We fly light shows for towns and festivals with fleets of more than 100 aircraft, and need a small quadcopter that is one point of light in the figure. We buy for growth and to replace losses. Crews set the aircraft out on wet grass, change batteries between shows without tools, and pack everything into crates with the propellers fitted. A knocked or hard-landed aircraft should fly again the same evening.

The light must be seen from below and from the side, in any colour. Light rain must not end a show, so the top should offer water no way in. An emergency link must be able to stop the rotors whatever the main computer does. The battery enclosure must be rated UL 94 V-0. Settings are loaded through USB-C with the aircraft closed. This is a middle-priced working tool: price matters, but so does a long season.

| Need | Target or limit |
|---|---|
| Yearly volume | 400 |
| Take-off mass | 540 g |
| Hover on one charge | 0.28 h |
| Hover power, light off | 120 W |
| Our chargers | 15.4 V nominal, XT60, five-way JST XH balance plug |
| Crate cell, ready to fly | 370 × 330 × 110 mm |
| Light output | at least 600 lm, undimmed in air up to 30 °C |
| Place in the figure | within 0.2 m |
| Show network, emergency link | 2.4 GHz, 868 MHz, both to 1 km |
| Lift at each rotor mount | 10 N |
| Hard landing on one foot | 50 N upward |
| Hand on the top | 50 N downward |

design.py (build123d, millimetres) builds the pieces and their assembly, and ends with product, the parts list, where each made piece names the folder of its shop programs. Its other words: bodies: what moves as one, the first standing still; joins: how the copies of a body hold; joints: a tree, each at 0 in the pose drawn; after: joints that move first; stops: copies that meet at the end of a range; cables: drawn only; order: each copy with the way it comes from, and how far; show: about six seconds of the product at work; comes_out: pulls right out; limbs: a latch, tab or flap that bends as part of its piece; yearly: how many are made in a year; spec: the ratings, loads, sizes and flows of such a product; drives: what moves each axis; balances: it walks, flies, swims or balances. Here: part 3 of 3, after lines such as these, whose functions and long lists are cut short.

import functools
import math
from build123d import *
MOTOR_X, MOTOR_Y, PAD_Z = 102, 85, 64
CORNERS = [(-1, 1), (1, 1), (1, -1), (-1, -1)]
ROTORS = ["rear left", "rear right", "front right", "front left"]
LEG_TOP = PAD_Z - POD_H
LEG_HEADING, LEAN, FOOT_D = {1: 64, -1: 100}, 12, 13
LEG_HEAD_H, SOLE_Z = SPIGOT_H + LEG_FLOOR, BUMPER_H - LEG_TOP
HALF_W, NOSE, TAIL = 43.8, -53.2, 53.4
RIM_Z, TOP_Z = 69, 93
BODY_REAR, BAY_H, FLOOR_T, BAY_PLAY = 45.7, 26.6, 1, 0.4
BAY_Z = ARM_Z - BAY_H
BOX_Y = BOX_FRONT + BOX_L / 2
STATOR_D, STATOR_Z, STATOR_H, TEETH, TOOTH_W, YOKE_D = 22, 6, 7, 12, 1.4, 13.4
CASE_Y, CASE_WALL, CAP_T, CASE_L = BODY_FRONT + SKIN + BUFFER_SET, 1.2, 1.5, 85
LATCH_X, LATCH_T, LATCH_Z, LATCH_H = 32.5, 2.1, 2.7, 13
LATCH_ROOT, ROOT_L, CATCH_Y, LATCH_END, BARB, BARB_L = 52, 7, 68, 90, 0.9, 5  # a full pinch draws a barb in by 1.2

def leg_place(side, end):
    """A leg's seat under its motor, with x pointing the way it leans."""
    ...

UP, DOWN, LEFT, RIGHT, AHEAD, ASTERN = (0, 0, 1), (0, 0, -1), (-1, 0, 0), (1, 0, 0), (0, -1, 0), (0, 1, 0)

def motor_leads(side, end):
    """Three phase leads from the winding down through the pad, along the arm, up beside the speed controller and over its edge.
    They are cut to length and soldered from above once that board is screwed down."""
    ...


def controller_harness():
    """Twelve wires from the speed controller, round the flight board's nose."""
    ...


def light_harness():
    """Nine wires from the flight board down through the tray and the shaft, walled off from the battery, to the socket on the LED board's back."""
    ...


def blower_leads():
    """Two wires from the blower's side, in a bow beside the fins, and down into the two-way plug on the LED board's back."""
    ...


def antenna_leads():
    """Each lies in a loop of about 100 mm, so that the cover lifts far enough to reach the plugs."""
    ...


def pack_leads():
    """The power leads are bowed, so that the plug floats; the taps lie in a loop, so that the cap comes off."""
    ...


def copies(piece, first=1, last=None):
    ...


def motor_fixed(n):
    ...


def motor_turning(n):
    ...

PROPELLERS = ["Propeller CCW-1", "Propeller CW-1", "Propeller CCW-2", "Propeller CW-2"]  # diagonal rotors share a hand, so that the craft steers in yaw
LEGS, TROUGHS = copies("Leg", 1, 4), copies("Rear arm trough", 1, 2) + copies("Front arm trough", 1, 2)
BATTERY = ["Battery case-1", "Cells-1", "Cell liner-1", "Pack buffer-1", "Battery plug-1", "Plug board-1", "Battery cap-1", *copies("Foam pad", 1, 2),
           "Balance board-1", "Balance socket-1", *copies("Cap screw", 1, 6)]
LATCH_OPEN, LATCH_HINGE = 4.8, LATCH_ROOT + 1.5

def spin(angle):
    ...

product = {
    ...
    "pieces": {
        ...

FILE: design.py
        "Leg screw": {"bought": "flanged button head screw ISO 7380-2 M3x8", "material": "steel", "finish": "blackened steel", "grams": 0.7,
                      "threads": [{"male": True, "d": 3, "pitch": 0.5, "from": [0, 0, 0], "to": [0, 0, -8]}]},
        "Leg insert": {"bought": "INSERT M3x5"},
        "Board screw": {"bought": "ISO7380 M2.5x4", "finish": "stainless steel"},
        "LED screw": {"bought": "ISO7380 M2.5x5", "finish": "stainless steel"},
        "Body screw": {"bought": "ISO7380 M2.5x8", "finish": "stainless steel"},
        "Cap screw": {"bought": "TAPPING 2.2x6.5", "finish": "stainless steel"},
        "Lug screw": {"bought": "TAPPING 2.2x6.5", "finish": "stainless steel"},
        "Washer": {"bought": "ISO7089 M2.5"},
        "Insert": {"bought": "INSERT M2.5x4"},
        "Clinch nut": {"bought": "CLINCH M2.5"},
        # The blower's studs take a nylon patch for a thread lock too, and their nuts are tightened to 0.05 N m
        "Blower stud": {"bought": "STUD M2x6"},
        "Blower nut": {"bought": "ISO4032 M2"},
        "Gasket spacer": {"bought": "shim ring DIN 988 3 x 6 x 1", "material": "steel", "finish": "stainless steel", "grams": 0.17},
    },
    "bodies": {"frame": ["Frame-1"], "battery": BATTERY,
               **{f"{name} rotor": [*motor_turning(n), PROPELLERS[n - 1], f"Propeller nut-{n}"] for n, name in enumerate(ROTORS, 1)}},
    # The troughs are bonded along their tongues with two-part methacrylate adhesive for nylon.
    # The knurled inserts are melted in, not pressed; pad, gasket, fin cover, foam and antennas stick by their own adhesive, the cells by tape on their underside
    "joins": [*[[trough_, "Frame-1", "glue"] for trough_ in TROUGHS],
              *[[insert_, "Frame-1", "press"] for insert_ in copies("Insert", 1, 4)],
              *[[insert_, "Lower body-1", "press"] for insert_ in copies("Insert", 5, 8)],
              *[[insert_, "Cover-1", "press"] for insert_ in copies("Insert", 9, 16)],
              *[[insert_, "Frame-1", "press"] for insert_ in copies("Leg insert", 1, 4) + copies("Limiter", 1, 16)],
              *[[bumper_, leg_, "snap"] for bumper_, leg_ in zip(copies("Foot bumper", 1, 4), LEGS)],
              *[[grommet_, "Flight board-1", "snap"] for grommet_ in copies("Grommet", 1, 4)],
              *[[nut_, "Heat spreader-1", "press"] for nut_ in copies("Clinch nut", 1, 4)],
              *[[stud_, "Heat spreader-1", "press"] for stud_ in copies("Blower stud", 1, 2)],
              ["Fin cover-1", "Light fins-1", "glue"], ["Fin cover-1", "Blower-1", "glue"],
              ["Thermal pad-1", "Heat spreader-1", "glue"], ["Thermal pad-1", "LED board-1", "glue"], ["Gasket-1", "Heat spreader-1", "glue"],
              ["Port cap-1", "Cover-1", "snap"], ["Battery socket-1", "Speed controller-1", "solder"], ["GNSS patch-1", "Ground plane-1", "glue"],
              ["Wi-Fi antenna-1", "Cover-1", "glue"], ["Emergency antenna-1", "Cover-1", "glue"], ["Light fins-1", "Heat spreader-1", "glue"],
              ["Cells-1", "Battery case-1", "glue"], ["Cell liner-1", "Cells-1", "glue"], ["Pack buffer-1", "Battery case-1", "glue"],
              *[[pad_, "Battery cap-1", "glue"] for pad_ in copies("Foam pad", 1, 2)],
              ["Battery plug-1", "Plug board-1", "solder"], ["Balance socket-1", "Balance board-1", "solder"]],
    "joints": [*[{"name": name, "type": "hinge", "on": "frame", "moves": f"{name} rotor", "at": [side * MOTOR_X, end * MOTOR_Y, PAD_Z + STATOR_Z], "axis": [0, 0, -side * end]}
                 for name, (side, end) in zip(ROTORS, CORNERS)],
               {"name": "battery", "type": "slide", "on": "frame", "moves": "battery", "at": [0, BOX_Y, BAY_Z + BAY_H / 2], "axis": [0, 1, 0], "range": [0, CASE_L + 4],
                "comes_out": True, "after": {"left latch": LATCH_OPEN, "right latch": LATCH_OPEN}}],
    "limbs": [{"name": f"{name} latch", "of": "Battery case-1", "at": [s * (LATCH_X + LATCH_T / 2), CASE_Y + LATCH_HINGE, BAY_Z + LATCH_Z + LATCH_H / 2], "axis": [0, 0, s], "range": [0, LATCH_OPEN],
               "box": [[min(s * (LATCH_X - 0.2), s * HALF_W), LATCH_HINGE, LATCH_Z - 0.2], [max(s * (LATCH_X - 0.2), s * HALF_W), LATCH_END + 0.5, LATCH_Z + LATCH_H + 0.2]]}
              for name, s in (("left", -1), ("right", 1))],
    "stops": [{"joint": "battery", "at": 0, "between": ["Battery plug-1", "Battery socket-1"]}],
    # 0.0049 N m/A: 0.02 N m in hover at 4 A, 0.04 for good at 8 A, 0.12 at 25 A, to which each channel's processor holds what its own shunt measures; 24,000 rpm at full throttle
    "drives": [{"joint": name, "by": [f"Motor stator-{n}", f"Motor flux ring-{n}"], "rated": 0.04, "peak": 0.12, "speed": 144000, "brake": False} for n, name in enumerate(ROTORS, 1)],
    "balances": True,
    # Rails
    #   VBAT   15.4 V from the pack through the XT60 pair, which is the main switch: 8 A in hover, 30 A for good, 100 A for seconds. Two 14 AWG leads, 60 A slow fuse in the pack.
    #   VLOGIC VBAT through a 0.75 A fuse on the speed controller and one 1 A contact, 0.2 A, for the flight board alone.
    #   VLIGHT VBAT through a 1.5 A fuse of its own there and two 1 A contacts, 1 A, for the light and its blower alone: a short in the light puts out only the light.
    #   +5V    0.15 A for the blower, from VLIGHT through a step-down converter on the LED board.
    #   GATE   10 V from a regulator behind the speed controller's stop switch, 25 mA, for the four gate drivers.
    #   +3V3   40 mA on the speed controller and 0.7 A on the flight board, each from a step-down converter of its own.
    # Loads and inputs
    #   Motors       each on its own bridge of six 60 A transistors, with shunt, driver and processor; three 20 AWG leads inside its arm; position from back-EMF, braking electrical.
    #   Light        four 0.3 A constant-current drivers on the LED board, 14 W; flat nine-wire harness (2 x VLIGHT, 2 x GND, R, G, B, W, thermistor) from the flight board,
    #                which dims the light when the thermistor passes 70 C.
    #   Blower       0.75 W, with its own driver inside; two wires to a socket on the LED board's back. It runs whenever the pack is in.
    #   Flight board twelve-wire harness from the speed controller (VLOGIC, 2 x VLIGHT, 3 x GND, four throttles, current, RUN); inertial sensor, barometer and compass are on it.
    #   Antennas     active GNSS patch to the RTK receiver, which feeds it 3.3 V; 2.4 GHz to the Wi-Fi module, 868 MHz to the emergency radio; one coaxial lead each.
    #   Stop         the emergency radio's own processor holds RUN high; when it lets go, GATE falls and all bridges open, whatever the main processor does.
    "cables": [*[lead for corner in CORNERS for lead in motor_leads(*corner)], *controller_harness(), *light_harness(), *blower_leads(), *antenna_leads(), *pack_leads()],
    "order": [
        {"put": ["Frame-1"]},
        {"put": TROUGHS, "from": DOWN, "travel": 12},
        {"put": copies("Insert", 1, 4), "from": UP, "travel": 12},
        {"put": copies("Limiter", 1, 16) + copies("Leg insert", 1, 4), "from": DOWN, "travel": 20},
        *[step for n in range(1, 5) for step in ({"put": motor_fixed(n) + motor_turning(n), "from": UP, "travel": 20},
                                                 {"put": copies("Motor screw", 4 * n - 3, 4 * n), "from": DOWN, "travel": 25})],
        *[step for n, leg_ in enumerate(LEGS, 1) for step in ({"group": f"leg {n}", "steps": [{"put": [leg_]}, {"put": [f"Foot bumper-{n}"], "from": DOWN, "travel": 12}]},
                                                              {"put": [f"@leg {n}"], "from": DOWN, "travel": 10})],
        {"put": copies("Leg screw", 1, 4), "from": DOWN, "travel": LEG_TOP},
        {"group": "power board", "steps": [{"put": ["Speed controller-1"]}, {"put": ["Battery socket-1"], "from": DOWN, "travel": 10}]},
        {"put": ["@power board"], "from": UP, "travel": 25},
        {"put": copies("Board post", 1, 4), "from": UP, "travel": 15},
        {"group": "damped board", "steps": [{"put": ["Flight board-1"]}, {"put": copies("Grommet", 1, 4), "from": UP, "travel": 8}]},
        {"put": ["@damped board"], "from": UP, "travel": 15},
        {"put": copies("Washer", 1, 4), "from": UP, "travel": 8},
        {"put": copies("Board screw", 1, 4), "from": UP, "travel": 10},
        {"group": "bay", "steps": [{"put": ["Lower body-1"]}, {"put": copies("Insert", 5, 8), "from": DOWN, "travel": 12}]},
        {"put": ["@bay"], "from": DOWN, "travel": 20},
        {"put": copies("Lug screw", 1, 4), "from": DOWN, "travel": 35},
        {"group": "light", "steps": [{"put": ["Heat spreader-1"]}, {"put": copies("Clinch nut", 1, 4), "from": UP, "travel": 8}, {"put": copies("Blower stud", 1, 2), "from": DOWN, "travel": 8},
                                     {"put": ["Light fins-1"], "from": UP, "travel": 10}, {"put": ["Blower-1"], "from": UP, "travel": 10},
                                     {"put": copies("Blower nut", 1, 2), "from": UP, "travel": 8}, {"put": ["Fin cover-1"], "from": UP, "travel": 8},
                                     {"put": ["Thermal pad-1"], "from": DOWN, "travel": 8}, {"put": ["Gasket-1"], "from": DOWN, "travel": 8},
                                     {"put": copies("Washer", 5, 8), "from": DOWN, "travel": 8}, {"put": ["LED board-1"], "from": DOWN, "travel": 10},
                                     {"put": copies("Washer", 9, 12), "from": DOWN, "travel": 10}, {"put": copies("LED screw", 1, 4), "from": DOWN, "travel": 12}]},
        {"put": ["@light"], "from": DOWN, "travel": 25},
        {"put": copies("Gasket spacer", 1, 4), "from": DOWN, "travel": 10},
        {"put": ["Diffuser-1"], "from": DOWN, "travel": 25},
        {"put": copies("Body screw", 1, 4), "from": DOWN, "travel": 22},
        {"group": "lid", "steps": [{"put": ["Cover-1"]}, {"put": copies("Insert", 9, 16), "from": DOWN, "travel": 22},
                                   {"put": ["Wi-Fi antenna-1"], "path": [[0, -3, 0], [0, 0, -22]]}, {"put": ["Emergency antenna-1"], "path": [[-3, 0, 0], [0, 0, -22]]},
                                   {"group": "antenna", "steps": [{"put": ["Ground plane-1"]}, {"put": ["GNSS patch-1"], "from": UP, "travel": 8}]},
                                   {"put": ["@antenna"], "from": DOWN, "travel": 25}, {"put": copies("Board screw", 5, 8), "from": DOWN, "travel": 22}]},
        {"put": ["@lid"], "from": UP, "travel": 30},
        {"put": copies("Body screw", 5, 8), "from": DOWN, "travel": RIM_Z},
        {"put": ["Port cap-1"], "from": LEFT, "travel": 10},
        {"put": PROPELLERS, "from": UP, "travel": 18},
        {"put": copies("Propeller nut", 1, 4), "from": UP, "travel": 10},
        {"group": "pack", "steps": [{"put": ["Battery case-1"]}, {"put": ["Pack buffer-1"], "from": AHEAD, "travel": 8},
                                    {"group": "lined cells", "steps": [{"put": ["Cells-1"]}, {"put": ["Cell liner-1"], "from": UP, "travel": 8}]},
                                    {"put": ["@lined cells"], "from": ASTERN, "travel": CASE_L + 2},
                                    {"group": "plug", "steps": [{"put": ["Plug board-1"]}, {"put": ["Battery plug-1"], "from": AHEAD, "travel": 8}]},
                                    {"put": ["@plug"], "from": ASTERN, "travel": 38},
                                    {"group": "cap", "steps": [{"put": ["Battery cap-1"]}, {"put": copies("Foam pad", 1, 2), "from": AHEAD, "travel": 10},
                                                               {"group": "taps", "steps": [{"put": ["Balance board-1"]}, {"put": ["Balance socket-1"], "from": ASTERN, "travel": 8}]},
                                                               {"put": ["@taps"], "from": AHEAD, "travel": 22}, {"put": copies("Cap screw", 5, 6), "from": AHEAD, "travel": 18}]},
                                    {"put": ["@cap"], "from": ASTERN, "travel": 22}, {"put": copies("Cap screw", 1, 4), "from": ASTERN, "travel": 10}]},
        {"put": ["@pack"], "from": ASTERN, "travel": CASE_L + 6},
    ],
    "show": [{"move": spin(720), "seconds": 1.2}, {"light": True, "move": spin(3600), "seconds": 1.6, "steady": True},
             {"move": spin(8640), "seconds": 2.2, "steady": True}, {"move": spin(9360), "seconds": 1.2}],
    # As drawn it weighs about 621 g and hovers on about 120 W, so a charge lasts just under 15 minutes and falls a little short of this endurance
    "spec": {"grams": 540, "volts": 15.4, "watts": 120, "run_hours": 0.28,
             # Full thrust on each motor pad, a hard landing on one foot, and a hand on the cover
             "loads": [*[{"on": "Frame-1", "newtons": 10, "way": [0, 0, 1], "at": [side * MOTOR_X, end * MOTOR_Y, PAD_Z]} for side, end in CORNERS],
                       {"on": "Leg-3", "newtons": 50, "way": [0, 0, 1], "at": list((leg_place(1, -1) * Pos(LEAN, 0, SOLE_Z)).position)},
                       {"on": "Cover-1", "newtons": 50, "way": [0, 0, -1], "at": [0, 0, TOP_Z]}]},
}
